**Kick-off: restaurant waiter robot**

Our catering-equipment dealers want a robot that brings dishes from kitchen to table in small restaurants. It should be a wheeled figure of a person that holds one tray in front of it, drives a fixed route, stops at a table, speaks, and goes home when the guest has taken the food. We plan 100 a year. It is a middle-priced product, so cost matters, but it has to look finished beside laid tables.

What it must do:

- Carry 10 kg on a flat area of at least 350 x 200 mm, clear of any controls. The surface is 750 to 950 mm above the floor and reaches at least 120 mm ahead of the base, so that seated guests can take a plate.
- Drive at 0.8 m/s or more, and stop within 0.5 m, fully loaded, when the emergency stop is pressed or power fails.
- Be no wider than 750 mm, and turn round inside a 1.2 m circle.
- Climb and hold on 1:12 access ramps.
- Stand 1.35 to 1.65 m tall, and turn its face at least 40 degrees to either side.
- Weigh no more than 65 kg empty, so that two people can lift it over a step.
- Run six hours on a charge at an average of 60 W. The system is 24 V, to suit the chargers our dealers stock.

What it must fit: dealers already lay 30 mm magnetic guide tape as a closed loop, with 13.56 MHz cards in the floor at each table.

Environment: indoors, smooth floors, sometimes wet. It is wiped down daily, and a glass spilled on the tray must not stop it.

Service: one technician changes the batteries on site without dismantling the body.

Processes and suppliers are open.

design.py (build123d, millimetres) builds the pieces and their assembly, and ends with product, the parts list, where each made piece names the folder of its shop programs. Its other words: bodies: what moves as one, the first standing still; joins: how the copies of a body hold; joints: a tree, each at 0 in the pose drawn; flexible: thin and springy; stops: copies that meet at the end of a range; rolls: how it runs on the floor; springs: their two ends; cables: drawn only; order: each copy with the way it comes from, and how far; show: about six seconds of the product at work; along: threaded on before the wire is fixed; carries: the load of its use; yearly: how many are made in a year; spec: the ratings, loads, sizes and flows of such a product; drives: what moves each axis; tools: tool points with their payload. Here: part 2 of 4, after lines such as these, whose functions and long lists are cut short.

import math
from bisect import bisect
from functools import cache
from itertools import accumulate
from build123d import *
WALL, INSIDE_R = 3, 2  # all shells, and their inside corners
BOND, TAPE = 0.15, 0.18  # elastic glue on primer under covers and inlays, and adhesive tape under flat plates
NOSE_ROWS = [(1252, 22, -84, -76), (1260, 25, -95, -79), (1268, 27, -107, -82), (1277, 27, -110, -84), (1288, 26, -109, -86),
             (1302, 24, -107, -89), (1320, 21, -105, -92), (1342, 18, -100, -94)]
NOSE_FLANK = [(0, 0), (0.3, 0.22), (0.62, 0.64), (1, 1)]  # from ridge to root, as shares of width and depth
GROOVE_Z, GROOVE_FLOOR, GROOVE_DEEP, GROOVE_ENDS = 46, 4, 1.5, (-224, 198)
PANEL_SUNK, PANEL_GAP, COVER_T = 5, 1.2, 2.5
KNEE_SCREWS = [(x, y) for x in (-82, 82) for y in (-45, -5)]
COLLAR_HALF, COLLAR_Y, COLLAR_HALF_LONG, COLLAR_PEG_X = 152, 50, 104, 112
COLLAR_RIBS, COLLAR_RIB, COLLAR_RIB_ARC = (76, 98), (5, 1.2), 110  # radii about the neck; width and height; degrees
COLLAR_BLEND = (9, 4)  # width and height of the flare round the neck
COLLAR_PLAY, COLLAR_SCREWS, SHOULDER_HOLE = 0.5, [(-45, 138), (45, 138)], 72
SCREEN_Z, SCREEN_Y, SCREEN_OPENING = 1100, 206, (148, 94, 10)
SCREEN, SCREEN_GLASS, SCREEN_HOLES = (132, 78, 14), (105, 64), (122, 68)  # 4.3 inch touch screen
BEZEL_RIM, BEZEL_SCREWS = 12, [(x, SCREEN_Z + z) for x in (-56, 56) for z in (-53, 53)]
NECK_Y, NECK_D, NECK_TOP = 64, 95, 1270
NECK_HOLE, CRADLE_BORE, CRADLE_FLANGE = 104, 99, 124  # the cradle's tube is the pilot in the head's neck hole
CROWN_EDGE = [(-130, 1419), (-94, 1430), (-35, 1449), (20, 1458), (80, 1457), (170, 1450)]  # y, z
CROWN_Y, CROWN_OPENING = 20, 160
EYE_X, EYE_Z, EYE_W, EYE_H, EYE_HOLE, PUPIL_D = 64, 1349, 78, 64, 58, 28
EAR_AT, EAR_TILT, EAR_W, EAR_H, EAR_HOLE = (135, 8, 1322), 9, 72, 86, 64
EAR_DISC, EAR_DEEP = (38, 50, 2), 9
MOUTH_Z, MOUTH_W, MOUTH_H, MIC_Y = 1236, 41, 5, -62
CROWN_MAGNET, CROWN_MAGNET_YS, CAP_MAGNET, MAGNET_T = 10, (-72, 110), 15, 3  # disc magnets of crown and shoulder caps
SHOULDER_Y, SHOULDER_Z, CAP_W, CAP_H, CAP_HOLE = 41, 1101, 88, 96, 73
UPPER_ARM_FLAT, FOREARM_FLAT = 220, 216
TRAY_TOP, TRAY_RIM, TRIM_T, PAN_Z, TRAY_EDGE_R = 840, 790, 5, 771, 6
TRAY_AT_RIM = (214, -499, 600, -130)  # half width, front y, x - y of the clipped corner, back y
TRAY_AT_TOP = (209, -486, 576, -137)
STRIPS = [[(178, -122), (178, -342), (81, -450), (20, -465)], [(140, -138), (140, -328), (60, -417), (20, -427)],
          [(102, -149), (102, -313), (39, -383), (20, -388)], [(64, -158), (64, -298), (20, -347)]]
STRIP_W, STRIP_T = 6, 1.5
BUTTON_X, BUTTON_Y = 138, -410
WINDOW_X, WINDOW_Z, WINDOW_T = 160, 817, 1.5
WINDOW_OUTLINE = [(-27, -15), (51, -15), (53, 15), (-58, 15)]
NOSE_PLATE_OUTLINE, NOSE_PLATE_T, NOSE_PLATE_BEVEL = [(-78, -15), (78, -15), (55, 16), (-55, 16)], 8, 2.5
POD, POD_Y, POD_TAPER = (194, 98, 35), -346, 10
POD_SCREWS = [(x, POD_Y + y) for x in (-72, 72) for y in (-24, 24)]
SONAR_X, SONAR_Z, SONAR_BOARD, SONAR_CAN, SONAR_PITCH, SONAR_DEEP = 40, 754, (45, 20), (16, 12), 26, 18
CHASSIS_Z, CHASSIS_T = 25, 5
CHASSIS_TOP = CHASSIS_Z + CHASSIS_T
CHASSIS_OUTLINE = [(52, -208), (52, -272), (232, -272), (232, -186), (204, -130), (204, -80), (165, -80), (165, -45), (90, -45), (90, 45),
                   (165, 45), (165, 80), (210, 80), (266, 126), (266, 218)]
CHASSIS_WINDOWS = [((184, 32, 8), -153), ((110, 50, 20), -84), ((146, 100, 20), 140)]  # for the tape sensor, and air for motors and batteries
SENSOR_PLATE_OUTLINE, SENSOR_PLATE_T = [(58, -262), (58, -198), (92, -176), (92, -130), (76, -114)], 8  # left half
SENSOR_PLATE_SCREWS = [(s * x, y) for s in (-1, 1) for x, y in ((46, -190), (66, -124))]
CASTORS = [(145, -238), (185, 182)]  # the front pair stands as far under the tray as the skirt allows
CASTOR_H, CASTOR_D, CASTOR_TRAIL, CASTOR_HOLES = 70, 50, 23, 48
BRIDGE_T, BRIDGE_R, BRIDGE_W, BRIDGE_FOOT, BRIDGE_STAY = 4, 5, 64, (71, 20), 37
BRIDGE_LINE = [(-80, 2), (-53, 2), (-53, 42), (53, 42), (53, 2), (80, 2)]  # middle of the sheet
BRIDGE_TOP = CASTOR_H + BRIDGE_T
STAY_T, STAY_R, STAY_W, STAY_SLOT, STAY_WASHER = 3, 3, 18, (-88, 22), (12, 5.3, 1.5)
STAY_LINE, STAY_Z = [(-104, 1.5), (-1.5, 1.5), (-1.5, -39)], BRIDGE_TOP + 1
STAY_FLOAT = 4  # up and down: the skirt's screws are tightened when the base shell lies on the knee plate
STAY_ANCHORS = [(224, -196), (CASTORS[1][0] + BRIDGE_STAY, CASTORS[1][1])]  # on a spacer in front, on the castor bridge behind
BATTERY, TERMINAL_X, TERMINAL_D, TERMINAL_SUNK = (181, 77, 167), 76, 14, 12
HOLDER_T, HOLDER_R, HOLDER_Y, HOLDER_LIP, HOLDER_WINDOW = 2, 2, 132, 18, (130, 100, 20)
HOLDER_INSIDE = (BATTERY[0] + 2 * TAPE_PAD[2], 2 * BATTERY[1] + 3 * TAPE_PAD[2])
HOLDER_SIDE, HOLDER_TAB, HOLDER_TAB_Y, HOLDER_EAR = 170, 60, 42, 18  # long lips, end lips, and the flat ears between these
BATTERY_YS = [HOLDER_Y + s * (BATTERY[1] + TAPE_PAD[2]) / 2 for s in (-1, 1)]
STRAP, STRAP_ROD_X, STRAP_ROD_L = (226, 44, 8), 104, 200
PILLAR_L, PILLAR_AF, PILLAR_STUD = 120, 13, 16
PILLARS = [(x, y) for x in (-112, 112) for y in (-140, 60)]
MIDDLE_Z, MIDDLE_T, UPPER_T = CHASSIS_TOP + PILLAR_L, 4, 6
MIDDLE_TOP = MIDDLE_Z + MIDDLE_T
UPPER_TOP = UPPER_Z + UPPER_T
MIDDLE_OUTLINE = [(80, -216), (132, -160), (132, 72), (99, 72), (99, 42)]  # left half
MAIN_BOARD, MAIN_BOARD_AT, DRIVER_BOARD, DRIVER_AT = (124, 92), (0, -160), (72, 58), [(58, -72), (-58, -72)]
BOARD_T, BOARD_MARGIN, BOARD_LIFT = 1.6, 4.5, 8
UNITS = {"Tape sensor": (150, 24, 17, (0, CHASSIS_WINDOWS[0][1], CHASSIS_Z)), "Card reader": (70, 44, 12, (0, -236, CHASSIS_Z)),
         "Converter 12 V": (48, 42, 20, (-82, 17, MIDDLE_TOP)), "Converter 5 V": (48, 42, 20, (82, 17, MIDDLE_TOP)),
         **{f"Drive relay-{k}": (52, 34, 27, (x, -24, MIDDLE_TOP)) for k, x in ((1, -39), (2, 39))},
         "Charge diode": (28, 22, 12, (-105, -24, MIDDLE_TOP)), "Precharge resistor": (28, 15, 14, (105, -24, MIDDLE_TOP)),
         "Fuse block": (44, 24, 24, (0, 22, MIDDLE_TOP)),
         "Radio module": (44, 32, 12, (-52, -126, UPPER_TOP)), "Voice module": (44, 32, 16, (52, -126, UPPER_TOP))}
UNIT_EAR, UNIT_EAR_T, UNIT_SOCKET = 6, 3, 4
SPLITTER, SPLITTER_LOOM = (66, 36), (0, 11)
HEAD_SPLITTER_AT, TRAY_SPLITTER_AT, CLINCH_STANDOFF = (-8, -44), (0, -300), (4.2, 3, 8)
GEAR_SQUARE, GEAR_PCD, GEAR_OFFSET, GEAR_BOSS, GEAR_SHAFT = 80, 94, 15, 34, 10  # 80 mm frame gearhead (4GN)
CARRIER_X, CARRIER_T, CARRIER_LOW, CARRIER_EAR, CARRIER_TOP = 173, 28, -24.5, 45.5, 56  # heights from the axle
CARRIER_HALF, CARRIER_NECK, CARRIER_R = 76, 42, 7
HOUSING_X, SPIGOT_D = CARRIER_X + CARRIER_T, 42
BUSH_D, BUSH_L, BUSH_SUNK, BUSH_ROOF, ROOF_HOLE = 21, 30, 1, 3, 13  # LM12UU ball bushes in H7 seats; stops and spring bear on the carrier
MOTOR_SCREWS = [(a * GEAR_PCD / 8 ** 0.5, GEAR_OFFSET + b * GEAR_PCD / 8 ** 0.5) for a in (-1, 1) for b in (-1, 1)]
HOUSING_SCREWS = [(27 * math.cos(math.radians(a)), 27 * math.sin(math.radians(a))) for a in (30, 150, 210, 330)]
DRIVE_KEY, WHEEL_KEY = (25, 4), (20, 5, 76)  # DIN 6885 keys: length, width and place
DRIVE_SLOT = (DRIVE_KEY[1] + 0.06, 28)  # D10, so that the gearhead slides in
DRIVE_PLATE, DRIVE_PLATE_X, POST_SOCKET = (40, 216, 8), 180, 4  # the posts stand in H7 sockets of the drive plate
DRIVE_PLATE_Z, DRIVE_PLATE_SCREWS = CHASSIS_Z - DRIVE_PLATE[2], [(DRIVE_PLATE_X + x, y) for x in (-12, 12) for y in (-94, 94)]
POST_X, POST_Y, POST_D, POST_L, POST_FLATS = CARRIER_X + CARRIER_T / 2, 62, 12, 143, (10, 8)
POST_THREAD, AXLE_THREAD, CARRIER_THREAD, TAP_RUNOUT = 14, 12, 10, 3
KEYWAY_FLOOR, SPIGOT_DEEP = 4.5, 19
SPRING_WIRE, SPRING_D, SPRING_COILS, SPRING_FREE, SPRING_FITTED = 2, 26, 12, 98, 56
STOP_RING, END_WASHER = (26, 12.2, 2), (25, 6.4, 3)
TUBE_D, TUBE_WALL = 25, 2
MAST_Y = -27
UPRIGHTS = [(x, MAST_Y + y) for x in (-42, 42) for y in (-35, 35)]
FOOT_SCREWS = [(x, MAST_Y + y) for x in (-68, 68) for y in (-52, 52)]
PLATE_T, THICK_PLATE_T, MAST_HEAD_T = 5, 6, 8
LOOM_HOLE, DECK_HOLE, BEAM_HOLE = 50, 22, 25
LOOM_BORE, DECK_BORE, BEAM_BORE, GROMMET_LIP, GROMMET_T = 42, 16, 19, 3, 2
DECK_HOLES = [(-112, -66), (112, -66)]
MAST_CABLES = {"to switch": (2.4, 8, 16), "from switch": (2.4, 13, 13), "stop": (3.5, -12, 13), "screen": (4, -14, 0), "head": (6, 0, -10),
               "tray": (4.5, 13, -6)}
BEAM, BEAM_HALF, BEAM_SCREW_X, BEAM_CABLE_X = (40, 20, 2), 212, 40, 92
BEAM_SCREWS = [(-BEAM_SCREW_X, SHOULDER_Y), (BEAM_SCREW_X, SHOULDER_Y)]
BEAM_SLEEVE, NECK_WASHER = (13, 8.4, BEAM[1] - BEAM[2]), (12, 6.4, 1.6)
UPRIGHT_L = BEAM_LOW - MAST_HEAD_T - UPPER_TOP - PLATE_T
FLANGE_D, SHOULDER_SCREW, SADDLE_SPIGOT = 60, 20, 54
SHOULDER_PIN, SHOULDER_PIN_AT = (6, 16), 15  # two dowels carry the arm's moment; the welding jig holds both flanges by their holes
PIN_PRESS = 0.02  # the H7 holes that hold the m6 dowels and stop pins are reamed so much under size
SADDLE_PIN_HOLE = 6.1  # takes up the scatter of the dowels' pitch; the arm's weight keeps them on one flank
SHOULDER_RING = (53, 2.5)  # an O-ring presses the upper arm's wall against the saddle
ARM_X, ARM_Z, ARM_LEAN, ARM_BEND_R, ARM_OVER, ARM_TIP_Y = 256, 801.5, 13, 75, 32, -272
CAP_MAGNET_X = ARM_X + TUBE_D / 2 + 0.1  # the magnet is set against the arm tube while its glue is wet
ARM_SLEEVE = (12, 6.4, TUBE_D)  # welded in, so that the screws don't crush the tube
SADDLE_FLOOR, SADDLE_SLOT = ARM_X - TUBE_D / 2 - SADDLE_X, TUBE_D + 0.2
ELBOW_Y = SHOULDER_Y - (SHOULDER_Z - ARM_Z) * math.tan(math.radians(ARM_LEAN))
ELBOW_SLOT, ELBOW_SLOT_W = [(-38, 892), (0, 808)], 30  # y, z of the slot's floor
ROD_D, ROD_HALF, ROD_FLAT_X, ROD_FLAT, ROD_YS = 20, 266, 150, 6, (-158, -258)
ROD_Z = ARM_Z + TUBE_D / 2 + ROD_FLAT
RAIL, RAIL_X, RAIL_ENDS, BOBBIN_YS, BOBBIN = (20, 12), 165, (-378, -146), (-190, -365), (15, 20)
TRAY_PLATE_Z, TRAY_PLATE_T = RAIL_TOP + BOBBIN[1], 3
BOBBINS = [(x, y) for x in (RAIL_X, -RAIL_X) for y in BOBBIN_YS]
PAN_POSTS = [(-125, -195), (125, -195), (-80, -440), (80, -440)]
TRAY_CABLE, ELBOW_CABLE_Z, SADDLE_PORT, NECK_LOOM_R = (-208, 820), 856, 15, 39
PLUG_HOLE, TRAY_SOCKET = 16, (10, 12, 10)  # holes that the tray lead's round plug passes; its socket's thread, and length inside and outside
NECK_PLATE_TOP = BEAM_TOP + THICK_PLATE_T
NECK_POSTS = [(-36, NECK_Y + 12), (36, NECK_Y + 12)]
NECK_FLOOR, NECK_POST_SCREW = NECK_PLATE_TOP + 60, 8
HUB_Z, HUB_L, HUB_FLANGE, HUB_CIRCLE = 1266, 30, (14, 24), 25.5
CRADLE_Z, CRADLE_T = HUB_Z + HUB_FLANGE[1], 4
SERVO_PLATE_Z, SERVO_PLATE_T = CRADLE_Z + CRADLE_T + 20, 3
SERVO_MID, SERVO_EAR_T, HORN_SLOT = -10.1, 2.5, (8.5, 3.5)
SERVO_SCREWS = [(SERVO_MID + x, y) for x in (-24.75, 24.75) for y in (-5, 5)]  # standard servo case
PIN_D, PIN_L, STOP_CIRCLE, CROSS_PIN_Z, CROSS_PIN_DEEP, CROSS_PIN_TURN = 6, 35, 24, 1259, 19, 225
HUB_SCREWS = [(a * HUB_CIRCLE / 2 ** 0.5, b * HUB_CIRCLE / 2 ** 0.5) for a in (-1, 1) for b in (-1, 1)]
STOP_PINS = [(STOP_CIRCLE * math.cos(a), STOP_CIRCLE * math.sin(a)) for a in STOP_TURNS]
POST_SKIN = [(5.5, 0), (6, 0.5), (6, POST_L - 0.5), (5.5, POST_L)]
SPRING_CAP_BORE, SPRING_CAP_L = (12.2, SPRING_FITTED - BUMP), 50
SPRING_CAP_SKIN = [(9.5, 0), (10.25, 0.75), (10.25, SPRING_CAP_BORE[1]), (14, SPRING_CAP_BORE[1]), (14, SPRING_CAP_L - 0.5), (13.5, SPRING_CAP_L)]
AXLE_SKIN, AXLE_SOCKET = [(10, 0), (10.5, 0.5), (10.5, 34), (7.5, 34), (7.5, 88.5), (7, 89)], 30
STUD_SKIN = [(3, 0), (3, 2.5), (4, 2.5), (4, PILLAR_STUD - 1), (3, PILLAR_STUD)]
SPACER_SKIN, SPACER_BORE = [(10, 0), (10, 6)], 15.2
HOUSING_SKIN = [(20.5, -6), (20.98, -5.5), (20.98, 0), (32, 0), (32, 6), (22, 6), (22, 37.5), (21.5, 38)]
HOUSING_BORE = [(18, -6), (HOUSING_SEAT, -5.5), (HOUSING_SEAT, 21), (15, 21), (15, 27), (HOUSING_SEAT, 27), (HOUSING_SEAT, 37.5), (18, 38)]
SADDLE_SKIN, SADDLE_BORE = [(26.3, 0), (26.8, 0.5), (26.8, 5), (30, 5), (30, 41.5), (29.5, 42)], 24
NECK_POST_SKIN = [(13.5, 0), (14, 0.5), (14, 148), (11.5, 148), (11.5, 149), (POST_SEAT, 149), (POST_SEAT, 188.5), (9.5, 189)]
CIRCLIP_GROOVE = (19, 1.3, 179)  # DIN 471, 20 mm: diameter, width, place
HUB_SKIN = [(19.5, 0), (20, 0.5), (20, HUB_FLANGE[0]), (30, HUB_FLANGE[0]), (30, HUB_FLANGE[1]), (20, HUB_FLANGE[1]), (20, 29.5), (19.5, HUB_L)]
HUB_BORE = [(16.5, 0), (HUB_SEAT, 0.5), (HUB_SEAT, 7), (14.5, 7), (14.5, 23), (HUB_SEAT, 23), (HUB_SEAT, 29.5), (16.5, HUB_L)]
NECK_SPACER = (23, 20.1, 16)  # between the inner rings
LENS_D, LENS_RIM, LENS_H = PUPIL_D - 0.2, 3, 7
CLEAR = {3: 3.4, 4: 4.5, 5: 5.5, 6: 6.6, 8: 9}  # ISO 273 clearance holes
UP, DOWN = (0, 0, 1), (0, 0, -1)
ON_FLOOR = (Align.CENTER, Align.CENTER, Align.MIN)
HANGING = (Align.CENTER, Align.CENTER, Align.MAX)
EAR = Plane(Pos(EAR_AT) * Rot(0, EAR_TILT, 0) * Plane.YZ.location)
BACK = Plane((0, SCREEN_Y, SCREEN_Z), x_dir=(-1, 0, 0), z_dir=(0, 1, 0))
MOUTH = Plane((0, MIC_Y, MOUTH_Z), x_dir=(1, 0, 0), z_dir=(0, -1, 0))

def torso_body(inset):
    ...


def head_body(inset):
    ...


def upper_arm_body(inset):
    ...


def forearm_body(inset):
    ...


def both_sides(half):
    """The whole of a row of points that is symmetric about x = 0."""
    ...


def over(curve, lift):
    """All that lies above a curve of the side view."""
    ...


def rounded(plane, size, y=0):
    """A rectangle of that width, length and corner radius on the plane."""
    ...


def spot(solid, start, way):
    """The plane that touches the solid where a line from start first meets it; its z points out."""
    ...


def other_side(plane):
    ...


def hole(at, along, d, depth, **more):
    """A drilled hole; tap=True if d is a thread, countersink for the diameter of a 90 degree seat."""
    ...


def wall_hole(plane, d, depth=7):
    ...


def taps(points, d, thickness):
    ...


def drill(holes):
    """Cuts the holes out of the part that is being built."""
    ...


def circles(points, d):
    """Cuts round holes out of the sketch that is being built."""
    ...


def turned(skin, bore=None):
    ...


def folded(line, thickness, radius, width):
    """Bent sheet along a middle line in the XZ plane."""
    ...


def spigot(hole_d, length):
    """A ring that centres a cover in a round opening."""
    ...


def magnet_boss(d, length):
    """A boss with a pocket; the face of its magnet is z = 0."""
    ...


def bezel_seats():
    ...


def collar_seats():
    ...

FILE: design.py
def make_screen_bezel():
    width, height, radius = SCREEN_OPENING
    with BuildPart() as bezel:
        extrude(rounded(BACK.offset(-16), (width + 2 * BEZEL_RIM, height + 2 * BEZEL_RIM, radius + BEZEL_RIM)), amount=56)
        add(torso_body(-BOND), mode=Mode.SUBTRACT)
        extrude(rounded(BACK.offset(-7), (width - 1, height - 1, radius)), amount=50)
        add(torso_body(-BOND - COVER_T), mode=Mode.INTERSECT)
        extrude(rounded(BACK.offset(1), (width - 7, height - 7, radius - 3)), amount=50, mode=Mode.SUBTRACT)
        extrude(rounded(BACK, (SCREEN_GLASS[0] + 1, SCREEN_GLASS[1] + 1, 1)), amount=10, both=True, mode=Mode.SUBTRACT)
        with Locations(BACK.offset(-7)), GridLocations(*SCREEN_HOLES, 2, 2):
            Cylinder(1.15, 7, align=ON_FLOOR, mode=Mode.SUBTRACT)
        drill([wall_hole(seat.offset(COVER_T), CLEAR[3], COVER_T + 0.5) for seat in bezel_seats()])
    return bezel.part


def collar_blend():
    """The left half of the flare in which the collar rises to the neck."""
    (width, height), r = COLLAR_BLEND, NECK_D / 2
    with BuildPart() as blend:
        for turn in range(-90, 91, 15):
            out = Vector(1, 0, 0).rotate(Axis.Z, turn)
            near, far = [spot(torso_body(-COVER_T / 2), out * reach + (0, NECK_Y, 1600), DOWN).origin.Z for reach in (r, r + width)]
            with BuildSketch(Plane((0, NECK_Y, 0), x_dir=out, z_dir=out.cross(Vector(UP)))):
                with BuildLine():
                    ends = (r + 2, near + height + 1), (r + width, far + 1)
                    Polyline(ends[0], (r, near + height + 1), (r, near), (r + width, far), ends[1])
                    RadiusArc(ends[1], ends[0], 2 * width)
                make_face()
        loft()
    return blend.part


def make_collar():
    with BuildPart() as ribs:
        with BuildSketch(Plane.XY.offset(1135)):
            for radius in COLLAR_RIBS:
                with BuildLine(mode=Mode.PRIVATE) as arc:
                    CenterArc((0, NECK_Y), radius, -90 - COLLAR_RIB_ARC / 2, COLLAR_RIB_ARC)
                SlotArc(arc.edge(), COLLAR_RIB[0])
        extrude(amount=90, dir=UP)
        add(torso_body(-BOND - COVER_T - COLLAR_RIB[1]), mode=Mode.INTERSECT)
        add(torso_body(-COVER_T / 2), mode=Mode.SUBTRACT)
    with BuildPart() as collar:
        with BuildSketch(Plane.XY.offset(1135)):
            with Locations((0, COLLAR_Y)):
                Ellipse(COLLAR_HALF, COLLAR_HALF_LONG)
        extrude(amount=90)
        add(torso_body(-BOND), mode=Mode.SUBTRACT)
        with Locations(*[(x, NECK_Y, 1187) for x in (-COLLAR_PEG_X, COLLAR_PEG_X)]):
            Cone(3, 3.6, 30, align=ON_FLOOR)
        add(torso_body(-BOND - COVER_T), mode=Mode.INTERSECT)
        blend = collar_blend()
        add([ribs.part, blend, blend.mirror(Plane.YZ)])
        drill([hole((0, NECK_Y, NECK_TOP), DOWN, NECK_D + 2 * COLLAR_PLAY, NECK_TOP - NECK_FLOOR),
               *[wall_hole(seat.offset(COVER_T), CLEAR[3], COVER_T + 0.5) for seat in collar_seats()]])
    return collar.part


def make_neck():
    r, height = NECK_D / 2, NECK_TOP - NECK_FLOOR
    with BuildPart() as neck:
        add(turned([(r - 1, 0), (r, 1), (r, height - 1), (r - 1, height)], [(31, 0), (31, WALL), (r - COVER_T, WALL), (r - COVER_T, height)]))
        with Locations(*[(x, y - NECK_Y, WALL) for x, y in NECK_POSTS]):
            Hole(CLEAR[6] / 2, WALL)
    return neck.part


# ---------------------------------------------------------------- head
def nose_body(inset):
    with BuildPart() as nose:
        for row in NOSE_ROWS:
            z, half, ridge, root = [v + share * inset for v, share in zip(row, (0.55, -0.5, 1.05, 1.05))]
            with BuildSketch(Plane.XY.offset(z)):
                with BuildLine():
                    Spline(*both_sides([(u * half, ridge + v * (root - ridge)) for u, v in NOSE_FLANK]))
                    Polyline((half, root), (half, -60), (-half, -60), (-half, root))
                make_face()
        loft()
    return nose.part


@cache
def head_form(inset):
    with BuildPart() as ear:
        for deep in (0, 24):
            with BuildSketch(EAR.offset(-inset - deep)):
                Ellipse(*[size / 2 + 2 + 0.7 * deep - inset / 2 for size in (EAR_W, EAR_H)])
        loft()
    with BuildPart() as form:
        add(head_body(inset))
        add(over(CROWN_EDGE, -inset), mode=Mode.SUBTRACT)
        add([ear.part, ear.part.mirror(Plane.YZ)])
        add(nose_body(inset))
    return form.part


@cache
def eye_seats():
    seat = spot(head_body(0), (EYE_X, -300, EYE_Z), (0, 1, 0))
    return [seat, other_side(seat)]


@cache
def crown_seats():
    return [spot(head_form(0), (0, y, 1600), DOWN) for y in CROWN_MAGNET_YS]


def crown_opening():
    with BuildSketch(Plane((0, CROWN_Y, 1420))) as outline:
        Circle(CROWN_OPENING / 2)
    return outline.sketch


def neck_opening():
    with BuildSketch(Plane((0, NECK_Y, 1208))) as outline:
        Circle(NECK_HOLE / 2)
    return outline.sketch


def mouth_opening(play=0):
    with BuildSketch(MOUTH) as outline:
        SlotOverall(MOUTH_W - 2 * play, MOUTH_H - 2 * play)
    return outline.sketch


def head_holes():
    return [*[wall_hole(seat, EYE_HOLE, 12) for seat in eye_seats()], *[wall_hole(seat, EAR_HOLE) for seat in (EAR, other_side(EAR))],
            *[wall_hole(seat, CROWN_MAGNET + 0.2, 5) for seat in crown_seats()]]


def make_head_shell():
    with BuildPart() as shell:
        add(head_form(0))
        add(head_form(WALL), mode=Mode.SUBTRACT)
        for opening in (crown_opening(), neck_opening()):
            extrude(opening, amount=60, mode=Mode.SUBTRACT)
        extrude(mouth_opening(), amount=40, mode=Mode.SUBTRACT)
        drill(head_holes())
    return shell.part


def make_crown():
    with BuildPart() as crown:
        add(over(CROWN_EDGE, 0.1))
        add(head_body(COVER_T), mode=Mode.SUBTRACT)
        with Locations((0, CROWN_Y, 1436)):
            add(spigot(CROWN_OPENING, 50))
        with Locations(*crown_seats()):
            add(magnet_boss(CROWN_MAGNET, 40))
        add(head_body(0), mode=Mode.INTERSECT)
    return crown.part


@cache
def make_left_eye_bezel():
    seat = eye_seats()[0]
    with BuildPart() as bezel:
        with BuildSketch(seat.offset(-14)):
            Ellipse(EYE_W / 2, EYE_H / 2)
        extrude(amount=20)
        add(head_body(-BOND), mode=Mode.SUBTRACT)
        with Locations(seat.offset(-17)):
            Cylinder(EYE_HOLE / 2 - BOND, 22, align=ON_FLOOR)
        add(head_body(-BOND - 1), mode=Mode.INTERSECT)
        with Locations(seat):
            add(turned([(11.1, -18), (11.1, -11), (PUPIL_D / 2, -11), (PUPIL_D / 2, -8.5), (25, -5), (28, 3)]), mode=Mode.SUBTRACT)
    return bezel.part


def make_right_eye_bezel():
    return mirror(make_left_eye_bezel(), Plane.YZ)


def lens_radius():
    return ((LENS_D / 2) ** 2 + (LENS_H - LENS_RIM) ** 2) / (2 * (LENS_H - LENS_RIM))


def make_eye_lens():
    with BuildPart() as lens:
        with BuildSketch(Plane.XZ):
            with BuildLine():
                Polyline((0, LENS_H), (0, 0), (LENS_D / 2, 0), (LENS_D / 2, LENS_RIM))
                RadiusArc((0, LENS_H), (LENS_D / 2, LENS_RIM), lens_radius())
            make_face()
        revolve(axis=Axis.Z)
    return lens.part


def make_ear_bezel():
    with BuildPart() as bezel:
        with BuildSketch():
            Ellipse(EAR_W / 2, EAR_H / 2)
        extrude(amount=2.5)
        Cylinder(EAR_HOLE / 2 - BOND, EAR_DEEP + 5, align=HANGING)
        for z, half_w, half_h in ((2.5, EAR_W / 2 - 1.5, EAR_H / 2 - 1.5), (1, 28, 30.5), (-EAR_DEEP, 23, 27)):
            with BuildSketch(Plane.XY.offset(z)):
                Ellipse(half_w, half_h)
        loft(ruled=True, mode=Mode.SUBTRACT)
        with Locations((0, 0, -EAR_DEEP - 5)):  # sound room, with two slits beside the disc
            Cone(17.5, 23, 3.5, align=ON_FLOOR, mode=Mode.SUBTRACT)
        with Locations((-20.7, 0, -EAR_DEEP), (20.7, 0, -EAR_DEEP)):
            Box(2, 12, 4, mode=Mode.SUBTRACT)
    return bezel.part


def make_ear_disc():
    with BuildPart() as disc:
        with BuildSketch():
            Ellipse(EAR_DISC[0] / 2, EAR_DISC[1] / 2)
        extrude(amount=EAR_DISC[2])
    return disc.part


def make_mouth_insert():
    with BuildPart() as insert:
        extrude(mouth_opening(BOND), amount=30)
        add(head_body(0.5), mode=Mode.INTERSECT)
        with Locations(MOUTH.offset(-4)):
            Cylinder(6.5, 6, align=ON_FLOOR)
            Cylinder(4.95, 4, align=ON_FLOOR, mode=Mode.SUBTRACT)
        with BuildSketch(MOUTH):  # sound inlet
            SlotOverall(9, 2.6)
        extrude(amount=30, mode=Mode.SUBTRACT)
    return insert.part


def make_head_cradle():
    with BuildPart() as cradle:
        with Locations((0, NECK_Y, 1200)):
            Cylinder(CRADLE_FLANGE / 2, CRADLE_Z - 1202, align=ON_FLOOR)
        add(head_body(WALL + BOND + COVER_T), mode=Mode.SUBTRACT)
        add(head_body(WALL + BOND), mode=Mode.INTERSECT)
        with Locations((0, NECK_Y, CRADLE_Z + CRADLE_T)):
            Cylinder(NECK_HOLE / 2 - BOND, 92, align=HANGING)
        with Locations((0, NECK_Y, CRADLE_Z)):
            Cylinder(CRADLE_BORE / 2, 100, align=HANGING, mode=Mode.SUBTRACT)
        add(head_body(0.5), mode=Mode.INTERSECT)
        with BuildSketch(Plane((0, NECK_Y, CRADLE_Z))):
            Circle(HUB_SKIN[1][0] + 0.15)
            with Locations(*HUB_SCREWS):
                Circle(CLEAR[4] / 2)
            with Locations((0, NECK_LOOM_R)):
                Circle(8)
        extrude(amount=CRADLE_T, dir=UP, mode=Mode.SUBTRACT)
    return cradle.part


# ---------------------------------------------------------------- arms
def arm_way():
    """Up the upright leg of the arm tube."""
    return Vector(0, math.sin(math.radians(ARM_LEAN)), math.cos(math.radians(ARM_LEAN)))


@cache
def upper_arm_form(inset):
    with BuildPart() as form:
        add(upper_arm_body(inset))
        split(bisect_by=Plane.YZ.offset(UPPER_ARM_FLAT + inset))
        add(forearm_body(-BOND - inset), mode=Mode.SUBTRACT)
    return form.part


def upper_arm_holes():
    return [hole((UPPER_ARM_FLAT, SHOULDER_Y, SHOULDER_Z), (1, 0, 0), SADDLE_SPIGOT, 6),
            hole((308, SHOULDER_Y, SHOULDER_Z), (-1, 0, 0), CAP_HOLE, 34),
            hole(Vector(ARM_X, ELBOW_Y, ARM_Z) + arm_way() * 60, arm_way(), TUBE_D + 4, 36),
            hole((ARM_X, 0, ELBOW_CABLE_Z), (0, 1, 0), PLUG_HOLE, 20)]


@cache
def make_left_upper_arm():
    with BuildPart() as arm:
        add(upper_arm_form(0))
        add(upper_arm_form(WALL), mode=Mode.SUBTRACT)
        drill(upper_arm_holes())
    return arm.part


def make_right_upper_arm():
    return mirror(make_left_upper_arm(), Plane.YZ)


@cache
def make_left_shoulder_cap():
    axis = Plane((0, SHOULDER_Y, SHOULDER_Z), x_dir=(0, 1, 0), z_dir=(1, 0, 0))
    with BuildPart() as cap:
        with BuildSketch(axis.offset(264)):
            Ellipse(CAP_W / 2, CAP_H / 2)
        extrude(amount=60)
        add(upper_arm_body(-BOND), mode=Mode.SUBTRACT)
        with Locations(axis.offset(278)):
            add(spigot(CAP_HOLE, 40))
        with Locations(axis.offset(CAP_MAGNET_X)):
            add(magnet_boss(CAP_MAGNET, 50))
        add(upper_arm_body(-BOND - 2), mode=Mode.INTERSECT)
    return cap.part


def make_right_shoulder_cap():
    return mirror(make_left_shoulder_cap(), Plane.YZ)


@cache
def forearm_form(inset):
    with BuildPart() as form:
        add(forearm_body(inset))
        split(bisect_by=Plane.YZ.offset(FOREARM_FLAT + inset))
    return form.part


def forearm_holes():
    return [*[hole((FOREARM_FLAT, y, ROD_Z), (1, 0, 0), ROD_D + 0.5, 6) for y in ROD_YS],
            *[hole((ARM_X, y, 760), UP, 12, 18) for y in ROD_YS], hole((FOREARM_FLAT, *TRAY_CABLE), (1, 0, 0), PLUG_HOLE, 6)]


@cache
def make_left_forearm():
    with BuildPart() as forearm:
        add(forearm_form(0))
        add(forearm_form(WALL), mode=Mode.SUBTRACT)
        with BuildSketch(Plane.YZ.offset(ARM_X)):
            Polygon(*ELBOW_SLOT, *[(y + 60, z) for y, z in reversed(ELBOW_SLOT)], align=None)
        extrude(amount=ELBOW_SLOT_W / 2, both=True, mode=Mode.SUBTRACT)
        drill(forearm_holes())
    return forearm.part


def make_right_forearm():
    return mirror(make_left_forearm(), Plane.YZ)


# ---------------------------------------------------------------- tray
def tray_plan(z, inset=0):
    """The tray's outline at that height."""
    share = max(z - TRAY_RIM, 0) / (TRAY_TOP - TRAY_RIM)
    half, front, corner, back = [a + (b - a) * share for a, b in zip(TRAY_AT_RIM, TRAY_AT_TOP)]
    half, front, corner, back = half - inset, front + inset, corner - inset * 2 ** 0.5, back - inset
    radius = 590 + inset  # the back edge is hollow, round the waist
    side = [(corner + front, front), (half, half - corner), (half, back + radius - math.sqrt(radius ** 2 - half ** 2))]
    with BuildSketch(Plane.XY.offset(z)) as plan:
        with BuildLine():
            Polyline(*both_sides(side))
            ThreePointArc(side[-1], (0, back), (-half, side[-1][1]))
        make_face()
        corners = plan.vertices().sort_by(Axis.Y)
        fillet(corners[:4], 40 - inset)
        fillet(plan.vertices().sort_by(Axis.Y)[-2:], 24 - inset)
    return plan.sketch


@cache
def tray_form(inset):
    with BuildPart() as form:
        loft([tray_plan(TRAY_RIM, inset), tray_plan(TRAY_TOP - inset, inset)])
        fillet(form.edges().group_by(Axis.Z)[-1], TRAY_EDGE_R - inset)
    return form.part


@cache
def window_seats():
    seat = spot(tray_form(0), (WINDOW_X, -600, WINDOW_Z), (0, 1, 0))
    return [seat, other_side(seat)]


@cache
def tray_socket_seat():
    return spot(tray_form(0), (400, *TRAY_CABLE), (-1, 0, 0))


def tray_holes():
    return [*[hole((x, BUTTON_Y, TRAY_TOP), DOWN, 19.5, 6) for x in (-BUTTON_X, BUTTON_X)],
            *[hole((s * FOREARM_FLAT, y, ROD_Z), (-s, 0, 0), ROD_D + 4, 12) for s in (1, -1) for y in ROD_YS],
            *[wall_hole(Plane(seat * Pos(x, 0, 0)), 10) for seat in window_seats() for x in (-10, 10)],
            wall_hole(tray_socket_seat(), TRAY_SOCKET[0] + 0.2)]


def make_tray():
    with BuildPart() as tray:
        add(tray_form(0))
        add(tray_form(WALL), mode=Mode.SUBTRACT)
        drill(tray_holes())
    return tray.part


def make_tray_trim():
    with BuildPart() as trim:
        extrude(tray_plan(0, 1), amount=TRIM_T, dir=UP)
        extrude(tray_plan(0, 10), amount=TRIM_T, dir=UP, mode=Mode.SUBTRACT)
    return trim.part


@cache
def pan_form(inset):
    with BuildPart() as form:
        loft([tray_plan(PAN_Z + inset, 15 + 0.45 * inset), tray_plan(TRAY_RIM - TRIM_T, 3 + 1.3 * inset)])
        fillet(form.edges().group_by(Axis.Z)[0], 10 - inset)
    return form.part


def pan_holes():
    return [hole((x, y, PAN_Z), UP, d, 6) for points, d in ((PAN_POSTS, CLEAR[4]), (POD_SCREWS, CLEAR[3]), ([(0, POD_Y)], 20))
            for x, y in points]


def make_tray_pan():
    with BuildPart() as pan:
        add(pan_form(0))
        add(pan_form(WALL), mode=Mode.SUBTRACT)
        drill(pan_holes())
    return pan.part


def make_tray_strip(k):
    with BuildPart() as strip:
        with BuildSketch():
            with BuildLine():
                offset(FilletPolyline(*STRIPS[k], radius=12), STRIP_W / 2)
            make_face()
        extrude(amount=STRIP_T, dir=UP)
    return strip.part


def make_tray_window():
    with BuildPart() as window:
        with BuildSketch() as outline:
            Polygon(*WINDOW_OUTLINE, align=None)
            fillet(outline.vertices(), 4)
        extrude(amount=WINDOW_T)
    return window.part


def make_nose_plate():
    with BuildPart() as plate:
        with BuildSketch() as outline:
            Polygon(*NOSE_PLATE_OUTLINE, align=None)
            fillet(outline.vertices(), NOSE_PLATE_BEVEL + 0.5)
        extrude(amount=NOSE_PLATE_T)
        chamfer(plate.edges().group_by(Axis.Z)[-1], NOSE_PLATE_BEVEL)
    return plate.part


def sonar_seats():
    y = POD_Y - POD[1] / 2 + POD_TAPER * (PAN_Z - SONAR_Z) / POD[2] / 2
    return [Plane((x, y, SONAR_Z), x_dir=(1, 0, 0), z_dir=(0, -2 * POD[2], -POD_TAPER)) for x in (SONAR_X, -SONAR_X)]


def pod_form(inset):
    width, length, height = POD
    taper = POD_TAPER * (1 - inset / height)
    with BuildPart() as form:
        loft([rounded(Plane.XY.offset(PAN_Z - height + inset), (width - 2 * (taper + inset), length - taper - 2 * inset, 14 - inset), POD_Y),
              rounded(Plane.XY.offset(PAN_Z), (width - 2 * inset, length - 2 * inset, 14 - inset), POD_Y)])
        fillet(form.edges().group_by(Axis.Z)[0], 9 - inset)
    return form.part


def make_sensor_pod():
    with BuildPart() as pod:
        add(pod_form(0))
        add(pod_form(COVER_T), mode=Mode.SUBTRACT)
        with Locations(*[(x, y, PAN_Z) for x, y in POD_SCREWS]):
            Cylinder(3.5, POD[2] - 1, align=HANGING)
            Hole(1.15, 9)
        drill([wall_hole(Plane(seat * Pos(s * SONAR_PITCH / 2, 0, 0)), SONAR_CAN[0] + 0.4) for seat in sonar_seats() for s in (-1, 1)])
    return pod.part


# ---------------------------------------------------------------- chassis
def left_and_right(points):
    return [(s * x, y) for s in (1, -1) for x, y in points]


def castor_points():
    """Front left, rear left, front right, rear right."""
    return left_and_right(CASTORS)


def grid(centre, x, y):
    return [(centre[0] + a * x, centre[1] + b * y) for a in (-1, 1) for b in (-1, 1)]


def unit_screws(z):
    return [(at[0] + s * (length / 2 + UNIT_EAR), at[1]) for length, _, _, at in UNITS.values() if at[2] == z for s in (-1, 1)]


def board_corners(at, size):
    return grid(at, size[0] / 2 - BOARD_MARGIN, size[1] / 2 - BOARD_MARGIN)


def board_screws():
    return board_corners(MAIN_BOARD_AT, MAIN_BOARD) + [p for at in DRIVER_AT for p in board_corners(at, DRIVER_BOARD)]


def terminals():
    return [(x, y) for y in BATTERY_YS for x in (TERMINAL_X, -TERMINAL_X)]


def strap_rods():
    return left_and_right([(STRAP_ROD_X, HOLDER_Y)])


def chassis_holes():
    feet = [p for at in castor_points() for p in grid(at, *BRIDGE_FOOT)]
    return [*taps(feet + SENSOR_PLATE_SCREWS + left_and_right(STAY_ANCHORS[:1]), 5, CHASSIS_T),
            *taps(left_and_right(DRIVE_PLATE_SCREWS) + strap_rods(), 6, CHASSIS_T)]


def make_chassis_plate():
    with BuildPart() as plate:
        with BuildSketch() as outline:
            Polygon(*both_sides(CHASSIS_OUTLINE), align=None)
            fillet(outline.vertices(), 6)
            for size, y in CHASSIS_WINDOWS:
                add(rounded(Plane.XY, size, y), mode=Mode.SUBTRACT)
            circles(castor_points(), 2 * CASTOR_TRAIL + CASTOR_D + 6)
            circles(PILLARS, CLEAR[8])
        extrude(amount=CHASSIS_T, dir=UP)
        drill(chassis_holes())
    return plate.part


def sensor_plate_holes():
    return taps(unit_screws(CHASSIS_Z), 4, SENSOR_PLATE_T)


def make_sensor_plate():
    with BuildPart() as plate:
        with BuildSketch() as outline:
            Polygon(*both_sides(SENSOR_PLATE_OUTLINE), align=None)
            fillet(outline.vertices(), 8)
            circles(SENSOR_PLATE_SCREWS, CLEAR[6])
        extrude(amount=SENSOR_PLATE_T, dir=UP)
        drill(sensor_plate_holes())
    return plate.part


def bridge_holes():
    top = BRIDGE_TOP - CHASSIS_TOP
    return [*[hole((x, y, BRIDGE_T), DOWN, CLEAR[6], BRIDGE_T) for x, y in grid((0, 0), *BRIDGE_FOOT)],
            *[hole((x, y, top), DOWN, CLEAR[6], BRIDGE_T) for x, y in grid((0, 0), CASTOR_HOLES / 2, CASTOR_HOLES / 2)],
            hole((BRIDGE_STAY, 0, top), DOWN, 7, BRIDGE_T)]


def make_castor_bridge():
    with BuildPart() as bridge:
        add(folded(BRIDGE_LINE, BRIDGE_T, BRIDGE_R, BRIDGE_W))
        drill(bridge_holes())
    return bridge.part


def make_skirt_stay():
    with BuildPart() as stay:
        add(folded(STAY_LINE, STAY_T, STAY_R, STAY_W))
        with BuildSketch():
            with Locations((STAY_SLOT[0], 0)):
                SlotOverall(STAY_SLOT[1], CLEAR[5])
        extrude(amount=STAY_T, mode=Mode.SUBTRACT)
        with BuildSketch(Plane.YZ):
            with Locations((0, GROOVE_Z - STAY_Z)):
                SlotCenterToCenter(2 * STAY_FLOAT, CLEAR[5], rotation=90)
        extrude(amount=-STAY_T, mode=Mode.SUBTRACT)
    return stay.part


def holder_line(inside):
    """The middle of the sheet from one lip of the battery tray to the opposite one."""
    half = (inside + HOLDER_T) / 2
    return both_sides([(half, HOLDER_T / 2), (half, HOLDER_LIP)])


def holder_floor():
    with BuildSketch() as floor:
        Rectangle(HOLDER_INSIDE[0] - 4 * HOLDER_R, 2 * HOLDER_TAB_Y)
        RectangleRounded(STRAP[0], HOLDER_EAR, 4)
    return floor.sketch


def holder_cuts():
    with BuildSketch() as cuts:
        RectangleRounded(*HOLDER_WINDOW)
        with GridLocations(2 * STRAP_ROD_X, 0, 2, 1):
            Circle(CLEAR[6] / 2)
    return cuts.sketch


def make_battery_tray():
    with BuildPart() as tray:
        extrude(holder_floor(), amount=HOLDER_T)
        with GridLocations(0, 2 * HOLDER_TAB_Y, 1, 2):
            add(folded(holder_line(HOLDER_INSIDE[0]), HOLDER_T, HOLDER_R, HOLDER_TAB))
        add(folded(holder_line(HOLDER_INSIDE[1]), HOLDER_T, HOLDER_R, HOLDER_SIDE), rotation=(0, 0, 90))
        extrude(holder_cuts(), amount=HOLDER_T, mode=Mode.SUBTRACT)
    return tray.part


def make_battery_strap():
    """An insulating bar over the seam between the batteries."""
    with BuildPart() as strap:
        with BuildSketch():
            RectangleRounded(*STRAP[:2], 10)
            circles([(-STRAP_ROD_X, 0), (STRAP_ROD_X, 0)], CLEAR[6])
        extrude(amount=STRAP[2])
    return strap.part


def make_deck_pillar():
    with BuildPart() as pillar:
        with BuildSketch():
            RegularPolygon(PILLAR_AF / 2, 6, major_radius=False)
        extrude(amount=PILLAR_L)
        with Locations((0, 0, PILLAR_L)):
            add(turned(STUD_SKIN))
        drill([hole((0, 0, 0), UP, 8, PILLAR_STUD), hole((0, 0, 0), UP, 6.8, PILLAR_STUD + TAP_RUNOUT + 1)])
    return pillar.part


def middle_deck_holes():
    return taps(board_screws(), 3, MIDDLE_T) + taps(unit_screws(MIDDLE_TOP), 4, MIDDLE_T)


def make_middle_deck():
    with BuildPart() as deck:
        with BuildSketch() as outline:
            Polygon(*both_sides(MIDDLE_OUTLINE), align=None)
            fillet(outline.vertices(), 8)
            circles(PILLARS, CLEAR[8])
            circles(DECK_HOLES, DECK_HOLE)
            add(rounded(Plane.XY, (84, 48, 16), MAIN_BOARD_AT[1] - 14), mode=Mode.SUBTRACT)  # air under the main board
        extrude(amount=MIDDLE_T, dir=UP)
        drill(middle_deck_holes())
    return deck.part


def upper_deck_holes():
    return taps(FOOT_SCREWS, 6, UPPER_T) + taps(unit_screws(UPPER_TOP), 4, UPPER_T)


def make_upper_deck():
    (_, front), (x, back) = PILLARS[0], PILLARS[-1]
    with BuildPart() as deck:
        with BuildSketch():
            add(rounded(Plane.XY, (2 * x + 26, back - front + 26, 13), (front + back) / 2))
            circles(PILLARS, CLEAR[8])
            circles([(0, MAST_Y)], LOOM_HOLE)
        extrude(amount=UPPER_T)
        drill(upper_deck_holes())
    return deck.part


def make_board(size):
    with BuildPart() as board:
        with BuildSketch():
            Rectangle(*size)
            circles(board_corners((0, 0), size), 3.2)
        extrude(amount=BOARD_T)
    return board.part

# ---------------------------------------------------------------- wheel drive; z runs out along the axle and y is up
def carrier_outline():
    with BuildSketch() as outline:
        Polygon(*both_sides([(CARRIER_HALF, CARRIER_LOW), (CARRIER_HALF, CARRIER_EAR), (CARRIER_NECK, CARRIER_EAR),
                             (CARRIER_NECK, CARRIER_TOP)]), align=None)
        fillet([v for v in outline.vertices().group_by(Axis.Y)[1] if abs(v.X) < CARRIER_HALF - 1], CARRIER_R)
        fillet(outline.vertices().group_by(Axis.Y)[-1], 3)
    return outline.sketch


def bush_holes():
    height = CARRIER_EAR - CARRIER_LOW
    mouths = [(x, CARRIER_LOW, CARRIER_T / 2) for x in (-POST_Y, POST_Y)]
    return [*[hole(at, (0, 1, 0), BUSH_D, height - BUSH_ROOF, countersink=BUSH_D + 1) for at in mouths],
            *[hole(at, (0, 1, 0), ROOF_HOLE, height) for at in mouths]]


def make_wheel_carrier():
    with BuildPart() as carrier:
        extrude(carrier_outline(), amount=CARRIER_T, dir=UP)
        drill([hole((0, 0, CARRIER_T), DOWN, GEAR_BOSS, CARRIER_T), hole((0, 0, CARRIER_T), DOWN, SPIGOT_D, SPIGOT_DEEP, countersink=SPIGOT_D + 1),
               *[hole((x, y, CARRIER_T), DOWN, CLEAR[5], CARRIER_T) for x, y in MOTOR_SCREWS],
               *[hole((x, y, CARRIER_T), DOWN, d, depth) for x, y in HOUSING_SCREWS
                 for d, depth in ((4, CARRIER_THREAD), (3.3, CARRIER_THREAD + TAP_RUNOUT))], *bush_holes()])
    return carrier.part


def housing_holes():
    return [hole((x, y, 0), UP, CLEAR[4], 6) for x, y in HOUSING_SCREWS]


def make_bearing_housing():
    with BuildPart() as housing:
        add(turned(HOUSING_SKIN, HOUSING_BORE))
        drill(housing_holes())
    return housing.part


def make_wheel_axle():
    length, width, place = WHEEL_KEY
    with BuildPart() as axle:
        add(turned(AXLE_SKIN))
        end = (0, 0, AXLE_SKIN[-1][1])
        drill([hole((0, 0, 0), UP, GEAR_SHAFT, AXLE_SOCKET), hole(end, DOWN, 6, AXLE_THREAD), hole(end, DOWN, 5, AXLE_THREAD + TAP_RUNOUT)])
        with BuildSketch(Plane.XZ.offset(-KEYWAY_FLOOR)):
            with Locations((0, place)):
                SlotOverall(length, width, rotation=90)
        extrude(amount=-10, mode=Mode.SUBTRACT)
        with BuildSketch(Plane.XZ):
            SlotOverall(2 * DRIVE_SLOT[1], DRIVE_SLOT[0], rotation=90)
        extrude(amount=-12, mode=Mode.SUBTRACT)
    return axle.part


def make_axle_spacer():
    return turned(SPACER_SKIN, [(SPACER_BORE / 2, z) for _, z in SPACER_SKIN])


def make_drive_plate():
    thickness = DRIVE_PLATE[2]
    posts = [(POST_X, -POST_Y), (POST_X, POST_Y)]
    with BuildPart() as plate:
        with Locations((DRIVE_PLATE_X, 0, 0)):
            Box(*DRIVE_PLATE, align=ON_FLOOR)
        drill([*[hole((x, y, thickness), DOWN, CLEAR[6], thickness) for x, y in DRIVE_PLATE_SCREWS + posts],
               *[hole((x, y, thickness), DOWN, POST_D, POST_SOCKET, countersink=POST_D + 0.6) for x, y in posts]])
    return plate.part


def make_suspension_post():
    with BuildPart() as post:
        add(turned(POST_SKIN))
        drill([hole((0, 0, z), way, d, depth) for z, way in ((0, UP), (POST_L, DOWN))
               for d, depth in ((6, POST_THREAD), (5, POST_THREAD + TAP_RUNOUT))])
        with Locations((0, 0, POST_L)), GridLocations(0, POST_FLATS[0] + POST_D, 1, 2):  # spanner flats, inside the spring cap
            Box(POST_D, POST_D, POST_FLATS[1], align=HANGING, mode=Mode.SUBTRACT)
    return post.part


def make_spring_cap():
    with BuildPart() as cap:
        add(turned(SPRING_CAP_SKIN))
        drill([hole((0, 0, 0), UP, *SPRING_CAP_BORE), hole((0, 0, 0), UP, CLEAR[6], 60)])
    return cap.part


def ring(outer, inner, height):
    return turned([(outer / 2, 0), (outer / 2, height)], [(inner / 2, 0), (inner / 2, height)])


def make_suspension_spring():
    return ring(SPRING_D, SPRING_D - 2 * SPRING_WIRE, SPRING_FITTED)


def make_stop_ring():
    return ring(*STOP_RING)


# ---------------------------------------------------------------- mast, arm frame and neck
def make_mast_upright():
    return ring(TUBE_D, TUBE_D - 2 * TUBE_WALL, UPRIGHT_L)


def make_mast_foot():
    with BuildPart() as foot:
        with BuildSketch():
            add(rounded(Plane.XY, (158, 126, 11), MAST_Y))
            circles(FOOT_SCREWS, CLEAR[6])
            circles(UPRIGHTS, 10)
            circles([(0, MAST_Y)], LOOM_HOLE + 8)
            circles([(x, MAST_Y + y) for x, y in ((-98, 0), (98, 0), (0, -86), (0, 86))], 80)  # scallops between the screws
        extrude(amount=PLATE_T)
    return foot.part


def knee_plate_holes():
    return taps(KNEE_SCREWS, 5, PLATE_T)


def make_knee_plate():
    with BuildPart() as plate:
        with BuildSketch():
            add(rounded(Plane.XY, (186, 110, 45), MAST_Y))
            circles(UPRIGHTS, TUBE_D + 0.4)
            circles([(0, MAST_Y)], LOOM_HOLE)
        extrude(amount=PLATE_T)
        drill(knee_plate_holes())
    return plate.part


def mast_head_holes():
    return taps(BEAM_SCREWS, 8, MAST_HEAD_T)


def make_mast_head():
    with BuildPart() as head:
        with BuildSketch():
            add(rounded(Plane.XY, (120, 141, 18), -9.5))
            circles(UPRIGHTS, 10)
            circles([(0, MAST_Y)], LOOM_HOLE)
        extrude(amount=MAST_HEAD_T)
        drill(mast_head_holes())
    return head.part


def beam_holes():
    return [*[hole((x, 0, BEAM[1] / 2), DOWN, d, depth) for x in (-BEAM_SCREW_X, BEAM_SCREW_X)
              for d, depth in ((CLEAR[8], BEAM[1]), (BEAM_SLEEVE[0] + 0.5, 4))],
            hole((BEAM_CABLE_X, 0, BEAM[1] / 2), DOWN, BEAM_HOLE, 4)]


def make_shoulder_beam():
    width, height, wall = BEAM
    with BuildPart() as beam:
        with BuildSketch(Plane.YZ):
            RectangleRounded(width, height, 2 * wall)
            RectangleRounded(width - 2 * wall, height - 2 * wall, wall, mode=Mode.SUBTRACT)
        extrude(amount=BEAM_HALF, both=True)
        drill(beam_holes())
    return beam.part


def shoulder_pins():
    return [(s * SHOULDER_PIN_AT, -s * SHOULDER_PIN_AT) for s in (-1, 1)]


def flange_holes():
    return [*taps([(0, -SHOULDER_SCREW), (0, SHOULDER_SCREW)], 6, THICK_PLATE_T),
            *[hole((x, y, THICK_PLATE_T), DOWN, SHOULDER_PIN[0] - PIN_PRESS, THICK_PLATE_T, ream=True, through=True)
              for x, y in shoulder_pins()]]


def make_shoulder_flange():
    with BuildPart() as flange:
        add(ring(FLANGE_D, 14, THICK_PLATE_T))
        drill(flange_holes())
    return flange.part


def saddle_holes():
    """One pair of the dowel holes serves on the left, the other on the right."""
    d, length = SHOULDER_PIN
    return [*[hole((0, y, 0), UP, CLEAR[6], SADDLE_FLOOR + 1) for y in (-SHOULDER_SCREW, SHOULDER_SCREW)],
            *[hole((x, y, 0), UP, SADDLE_PIN_HOLE, length - THICK_PLATE_T + 2, ream=True, countersink=d + 1)
              for x, y in grid((0, 0), SHOULDER_PIN_AT, SHOULDER_PIN_AT)],
            hole((FLANGE_D / 2, 0, SADDLE_PORT), (-1, 0, 0), PLUG_HOLE, FLANGE_D)]


def make_arm_saddle():
    with BuildPart() as saddle:
        add(turned(SADDLE_SKIN))
        with Locations((0, 0, SADDLE_FLOOR)):
            Box(SADDLE_SLOT, 2 * FLANGE_D, 20, align=ON_FLOOR, mode=Mode.SUBTRACT)
        drill([hole((0, 0, 0), UP, SADDLE_BORE, 40), *saddle_holes()])
    return saddle.part


def shoulder_screws():
    return [Vector(ARM_X + TUBE_D / 2, SHOULDER_Y, SHOULDER_Z) + arm_way() * s * SHOULDER_SCREW for s in (-1, 1)]


def arm_tube_holes():
    d = ARM_SLEEVE[0] + 0.2
    return [*[hole((TUBE_D / 2, p.Y, p.Z), (-1, 0, 0), d, TUBE_D) for p in shoulder_screws()],
            *[hole((0, y, ARM_Z - TUBE_D / 2), UP, d, TUBE_D) for y in ROD_YS]]


def arm_tube_line():
    return [Vector(0, ARM_TIP_Y, ARM_Z), Vector(0, ELBOW_Y, ARM_Z), Vector(0, SHOULDER_Y, SHOULDER_Z) + arm_way() * ARM_OVER]


def make_arm_tube():
    with BuildPart() as tube:
        with BuildLine(Plane.YZ):
            FilletPolyline(*[(p.Y, p.Z) for p in arm_tube_line()], radius=ARM_BEND_R)
        with BuildSketch(Plane(arm_tube_line()[0], z_dir=(0, 1, 0))):
            Circle(TUBE_D / 2)
            Circle(TUBE_D / 2 - TUBE_WALL, mode=Mode.SUBTRACT)
        sweep()
        drill(arm_tube_holes())
    return tube.part


def rod_holes():
    return [hole((s * x, 0, -ROD_FLAT), UP, 6, ROD_FLAT + ROD_D / 2, tap=True) for s in (-1, 1) for x in (RAIL_X, ARM_X)]


def make_tray_rod():
    with BuildPart() as rod:
        Cylinder(ROD_D / 2, 2 * ROD_HALF, rotation=(0, 90, 0))
        with Locations((-ROD_HALF, 0, -ROD_FLAT), (ROD_HALF, 0, -ROD_FLAT)):
            Box(2 * (ROD_HALF - ROD_FLAT_X), ROD_D, ROD_D, align=HANGING, mode=Mode.SUBTRACT)
        drill(rod_holes())
    return rod.part


def rail_holes():
    return [hole((0, y, 0), DOWN, CLEAR[d], RAIL[1]) for ys, d in ((ROD_YS, 6), (BOBBIN_YS, 4)) for y in ys]


def make_tray_rail():
    with BuildPart() as rail:
        with Locations((0, sum(RAIL_ENDS) / 2, 0)):
            Box(RAIL[0], RAIL_ENDS[1] - RAIL_ENDS[0], RAIL[1], align=HANGING)
        drill(rail_holes())
    return rail.part


def splitter_holes(at, thickness):
    return [hole((x, y, thickness), DOWN, CLINCH_STANDOFF[0], thickness) for x, y in board_corners(at, SPLITTER)]


def tray_plate_holes():
    return [*[hole((x, y, TRAY_PLATE_T), DOWN, CLEAR[4], TRAY_PLATE_T, countersink=9) for x, y in BOBBINS + PAN_POSTS],
            *splitter_holes(TRAY_SPLITTER_AT, TRAY_PLATE_T)]


def make_tray_plate():
    with BuildPart() as plate:
        with BuildSketch():
            add(Pos(0, 0, -TRAY_TOP) * tray_plan(TRAY_TOP, 14))
            circles([(-BUTTON_X, BUTTON_Y), (BUTTON_X, BUTTON_Y)], 50)
            with Locations((0, -300)), GridLocations(96, 100, 3, 2):
                RectangleRounded(62, 66, 14, mode=Mode.SUBTRACT)
        extrude(amount=TRAY_PLATE_T, dir=UP)
        drill(tray_plate_holes())
    return plate.part


def neck_plate_holes():
    return [*taps(NECK_POSTS, 6, THICK_PLATE_T),
            *[hole((x, NECK_Y, 0), UP, CLEAR[4], THICK_PLATE_T, countersink=9) for x in (-NECK_POST_SCREW, NECK_POST_SCREW)]]


def make_neck_plate():
    with BuildPart() as plate:
        with BuildSketch():
            add(rounded(Plane.XY, (108, 64, 12), SHOULDER_Y + 15))
            circles(BEAM_SCREWS, CLEAR[8])
        extrude(amount=THICK_PLATE_T)
        drill(neck_plate_holes())
    return plate.part


def cross_pin_way():
    return Vector(1, 0, 0).rotate(Axis.Z, CROSS_PIN_TURN)


def neck_post_holes():
    return [*[hole((x, 0, 0), UP, 4, 10, tap=True, blind=True) for x in (-NECK_POST_SCREW, NECK_POST_SCREW)],
            hole(cross_pin_way() * NECK_POST_SKIN[1][0] + (0, 0, CROSS_PIN_Z - NECK_PLATE_TOP), -cross_pin_way(), PIN_D - PIN_PRESS,
                 CROSS_PIN_DEEP, ream=True)]


def make_neck_post():
    groove_d, groove_w, groove_z = CIRCLIP_GROOVE
    with BuildPart() as post:
        add(turned(NECK_POST_SKIN))
        with Locations((0, 0, groove_z)):
            add(ring(30, groove_d, groove_w), mode=Mode.SUBTRACT)
        with Locations((0, 0, NECK_POST_SKIN[-1][1])):
            Box(HORN_SLOT[0], 30, HORN_SLOT[1], align=HANGING, mode=Mode.SUBTRACT)
        drill([*neck_post_holes(), *[hole(h["at"], UP, 3.3, 13) for h in neck_post_holes()[:2]]])
    return post.part


def hub_holes():
    low, high = HUB_FLANGE
    return [*[hole((x, y, high), DOWN, 4, high - low, tap=True) for x, y in HUB_SCREWS],
            *[hole((x, y, high), DOWN, PIN_D - PIN_PRESS, high - low, ream=True, through=True) for x, y in STOP_PINS]]


def make_neck_hub():
    with BuildPart() as hub:
        add(turned(HUB_SKIN, HUB_BORE))
        drill(hub_holes())
    return hub.part


def make_neck_spacer():
    return ring(*NECK_SPACER)


def servo_plate_holes():
    return taps(SERVO_SCREWS, 3, SERVO_PLATE_T) + splitter_holes(HEAD_SPLITTER_AT, SERVO_PLATE_T)


def make_servo_plate():
    with BuildPart() as plate:
        with BuildSketch():
            with Locations((HEAD_SPLITTER_AT[0], -20)):
                RectangleRounded(70, 88, 6)
            with Locations((SERVO_MID, 0)):
                RectangleRounded(41, 21, 0.5, mode=Mode.SUBTRACT)
            circles(HUB_SCREWS, CLEAR[4])
        extrude(amount=SERVO_PLATE_T)
        drill(servo_plate_holes())
    return plate.part


# ---------------------------------------------------------------- bought parts
HEADS = {"ISO4762": {3: (5.5, 3), 4: (7, 4), 5: (8.5, 5), 6: (10, 6), 8: (13, 8)},
         "ISO7380": {3: (5.7, 1.65), 4: (7.6, 2.2), 5: (9.5, 2.75), 6: (10.5, 3.3), 8: (14, 4.4)},
         "ISO10642": {4: (8.96, 2.48)}, "TAPPING": {2.9: (5.5, 2.4)}}


@cache
def make_screw(name):
    kind, size = name.split()
    d, length = [float(v) for v in size.lstrip("M").split("x")]
    head, high = HEADS[kind][d]
    shape = {"ISO4762": [(d / 2, 0), (head / 2, 0), (head / 2, high)], "ISO10642": [(d / 2, -high), (head / 2, 0)]}.get(
        kind, [(d / 2, 0), (head / 2, 0), (0.47 * head, 0.4 * high), (0.22 * head, high)])
    with BuildPart() as screw:
        add(turned([(0.38 * d, -length), (d / 2, 0.12 * d - length), *shape]))
        with BuildSketch(Plane.XY.offset(shape[-1][1])):
            RegularPolygon(0.33 * d, 6)
        extrude(amount=-high / 2, mode=Mode.SUBTRACT)
    return screw.part


def make_nut(d, flats, height):
    with BuildPart() as nut:
        with BuildSketch():
            RegularPolygon(flats / 2, 6, major_radius=False)
            Circle(d / 2, mode=Mode.SUBTRACT)
        extrude(amount=height)
    return nut.part


def make_standoff(d, flats, length, depth, stud=0):
    with BuildPart() as standoff:
        with BuildSketch():
            RegularPolygon(flats / 2, 6, major_radius=False, rotation=30)
        extrude(amount=length)
        drill([hole((0, 0, length), DOWN, d, depth)])
        if stud:
            Cylinder(d / 2, stud, align=HANGING)
        else:
            drill([hole((0, 0, 0), UP, d, depth)])
    return standoff.part


def make_rivet_nut():
    return turned([(3.45, -14.5), (3.45, 0), (5, 0), (5, 1)], [(2.5, -14.5), (2.5, -9), (2.8, -9), (2.8, 1)])


def make_flange_nut():
    with BuildPart() as nut:
        add(make_nut(5, 8, 5))
        add(turned([(5.9, 0), (5.9, 1), (3.9, 1.8)], [(2.5, 0), (2.5, 1.8)]))
    return nut.part


def make_thumb_screw():
    return turned([(2, -10), (2.5, -9.5), (2.5, 0), (5, 0), (5, 7.5), (9.5, 7.5), (10, 8), (10, 11), (9.5, 11.5)])


def make_strap_rod():
    return turned([(2.4, -STRAP_ROD_L), (3, 0.6 - STRAP_ROD_L), (3, 0)])


def make_insert(outer, inner, length):
    return turned([(outer / 2, -length), (outer / 2, 0)], [(inner / 2, -length), (inner / 2, 0)])


def make_magnet(d):
    return Cylinder(d / 2, MAGNET_T, align=ON_FLOOR)


def make_grommet(d, panel, bore=0):
    """The panel's upper face is z = 0."""
    with BuildPart() as grommet:
        with Locations((0, 0, GROMMET_T / 2), (0, 0, -panel - GROMMET_T / 2)):
            Cylinder(d / 2 + GROMMET_LIP, GROMMET_T)
        fillet(grommet.edges(), 0.4 * GROMMET_T)
        Cylinder(d / 2, panel, align=HANGING)
        if bore:
            Hole(bore / 2)
            fillet(grommet.edges().filter_by(GeomType.CIRCLE).filter_by(lambda e: abs(e.radius - bore / 2) < 0.01), 0.2 * GROMMET_T)
    return grommet.part


def make_deck_grommet():
    """A sleeve with a tapered barb, pushed in from above."""
    r, low = DECK_HOLE / 2, -MIDDLE_T - GROMMET_T
    return turned([(r - 0.5, low), (r + 0.8, -MIDDLE_T), (r, -MIDDLE_T), (r, 0), (r + GROMMET_LIP, 0), (r + 1, GROMMET_T)],
                  [(DECK_BORE / 2, low), (DECK_BORE / 2, GROMMET_T)])


def make_loom_grip():
    """A split grommet that grips each cable of the mast."""
    with BuildPart() as grip:
        add(make_grommet(LOOM_HOLE, PLATE_T))
        drill([hole((x, y, GROMMET_T), DOWN, d, PLATE_T + 2 * GROMMET_T) for d, x, y in MAST_CABLES.values()])
    return grip.part


def make_guide_bush():
    r, bore = BUSH_D / 2 - 0.01, POST_D / 2 + 0.02
    return turned([(r - 0.5, 0), (r, 0.5), (r, BUSH_L - 0.5), (r - 0.5, BUSH_L)], [(bore, 0), (bore, BUSH_L)])


def make_cable_bush():
    return turned([(6.7, -14), (7, -13.2), (7, 0), (10, 0), (10, 1)], [(6.04, -14), (6.04, 1)])


def make_bobbin():
    with BuildPart() as bobbin:
        Cylinder(BOBBIN[0] / 2, BOBBIN[1], align=ON_FLOOR)
        drill([hole((0, 0, 0), UP, 4, 6.5), hole((0, 0, BOBBIN[1]), DOWN, 4, 6.5)])
    return bobbin.part


def make_dowel(d, length):
    return turned([(0.4 * d, 0), (d / 2, d / 10), (d / 2, length - d / 10), (0.4 * d, length)])


def make_shoulder_ring():
    bore, cord = SHOULDER_RING
    return Torus((bore + cord) / 2, cord / 2)


def make_wheel_key():
    with BuildPart() as key:
        with BuildSketch():
            SlotOverall(*WHEEL_KEY[:2])
        extrude(amount=WHEEL_KEY[1])
    return key.part
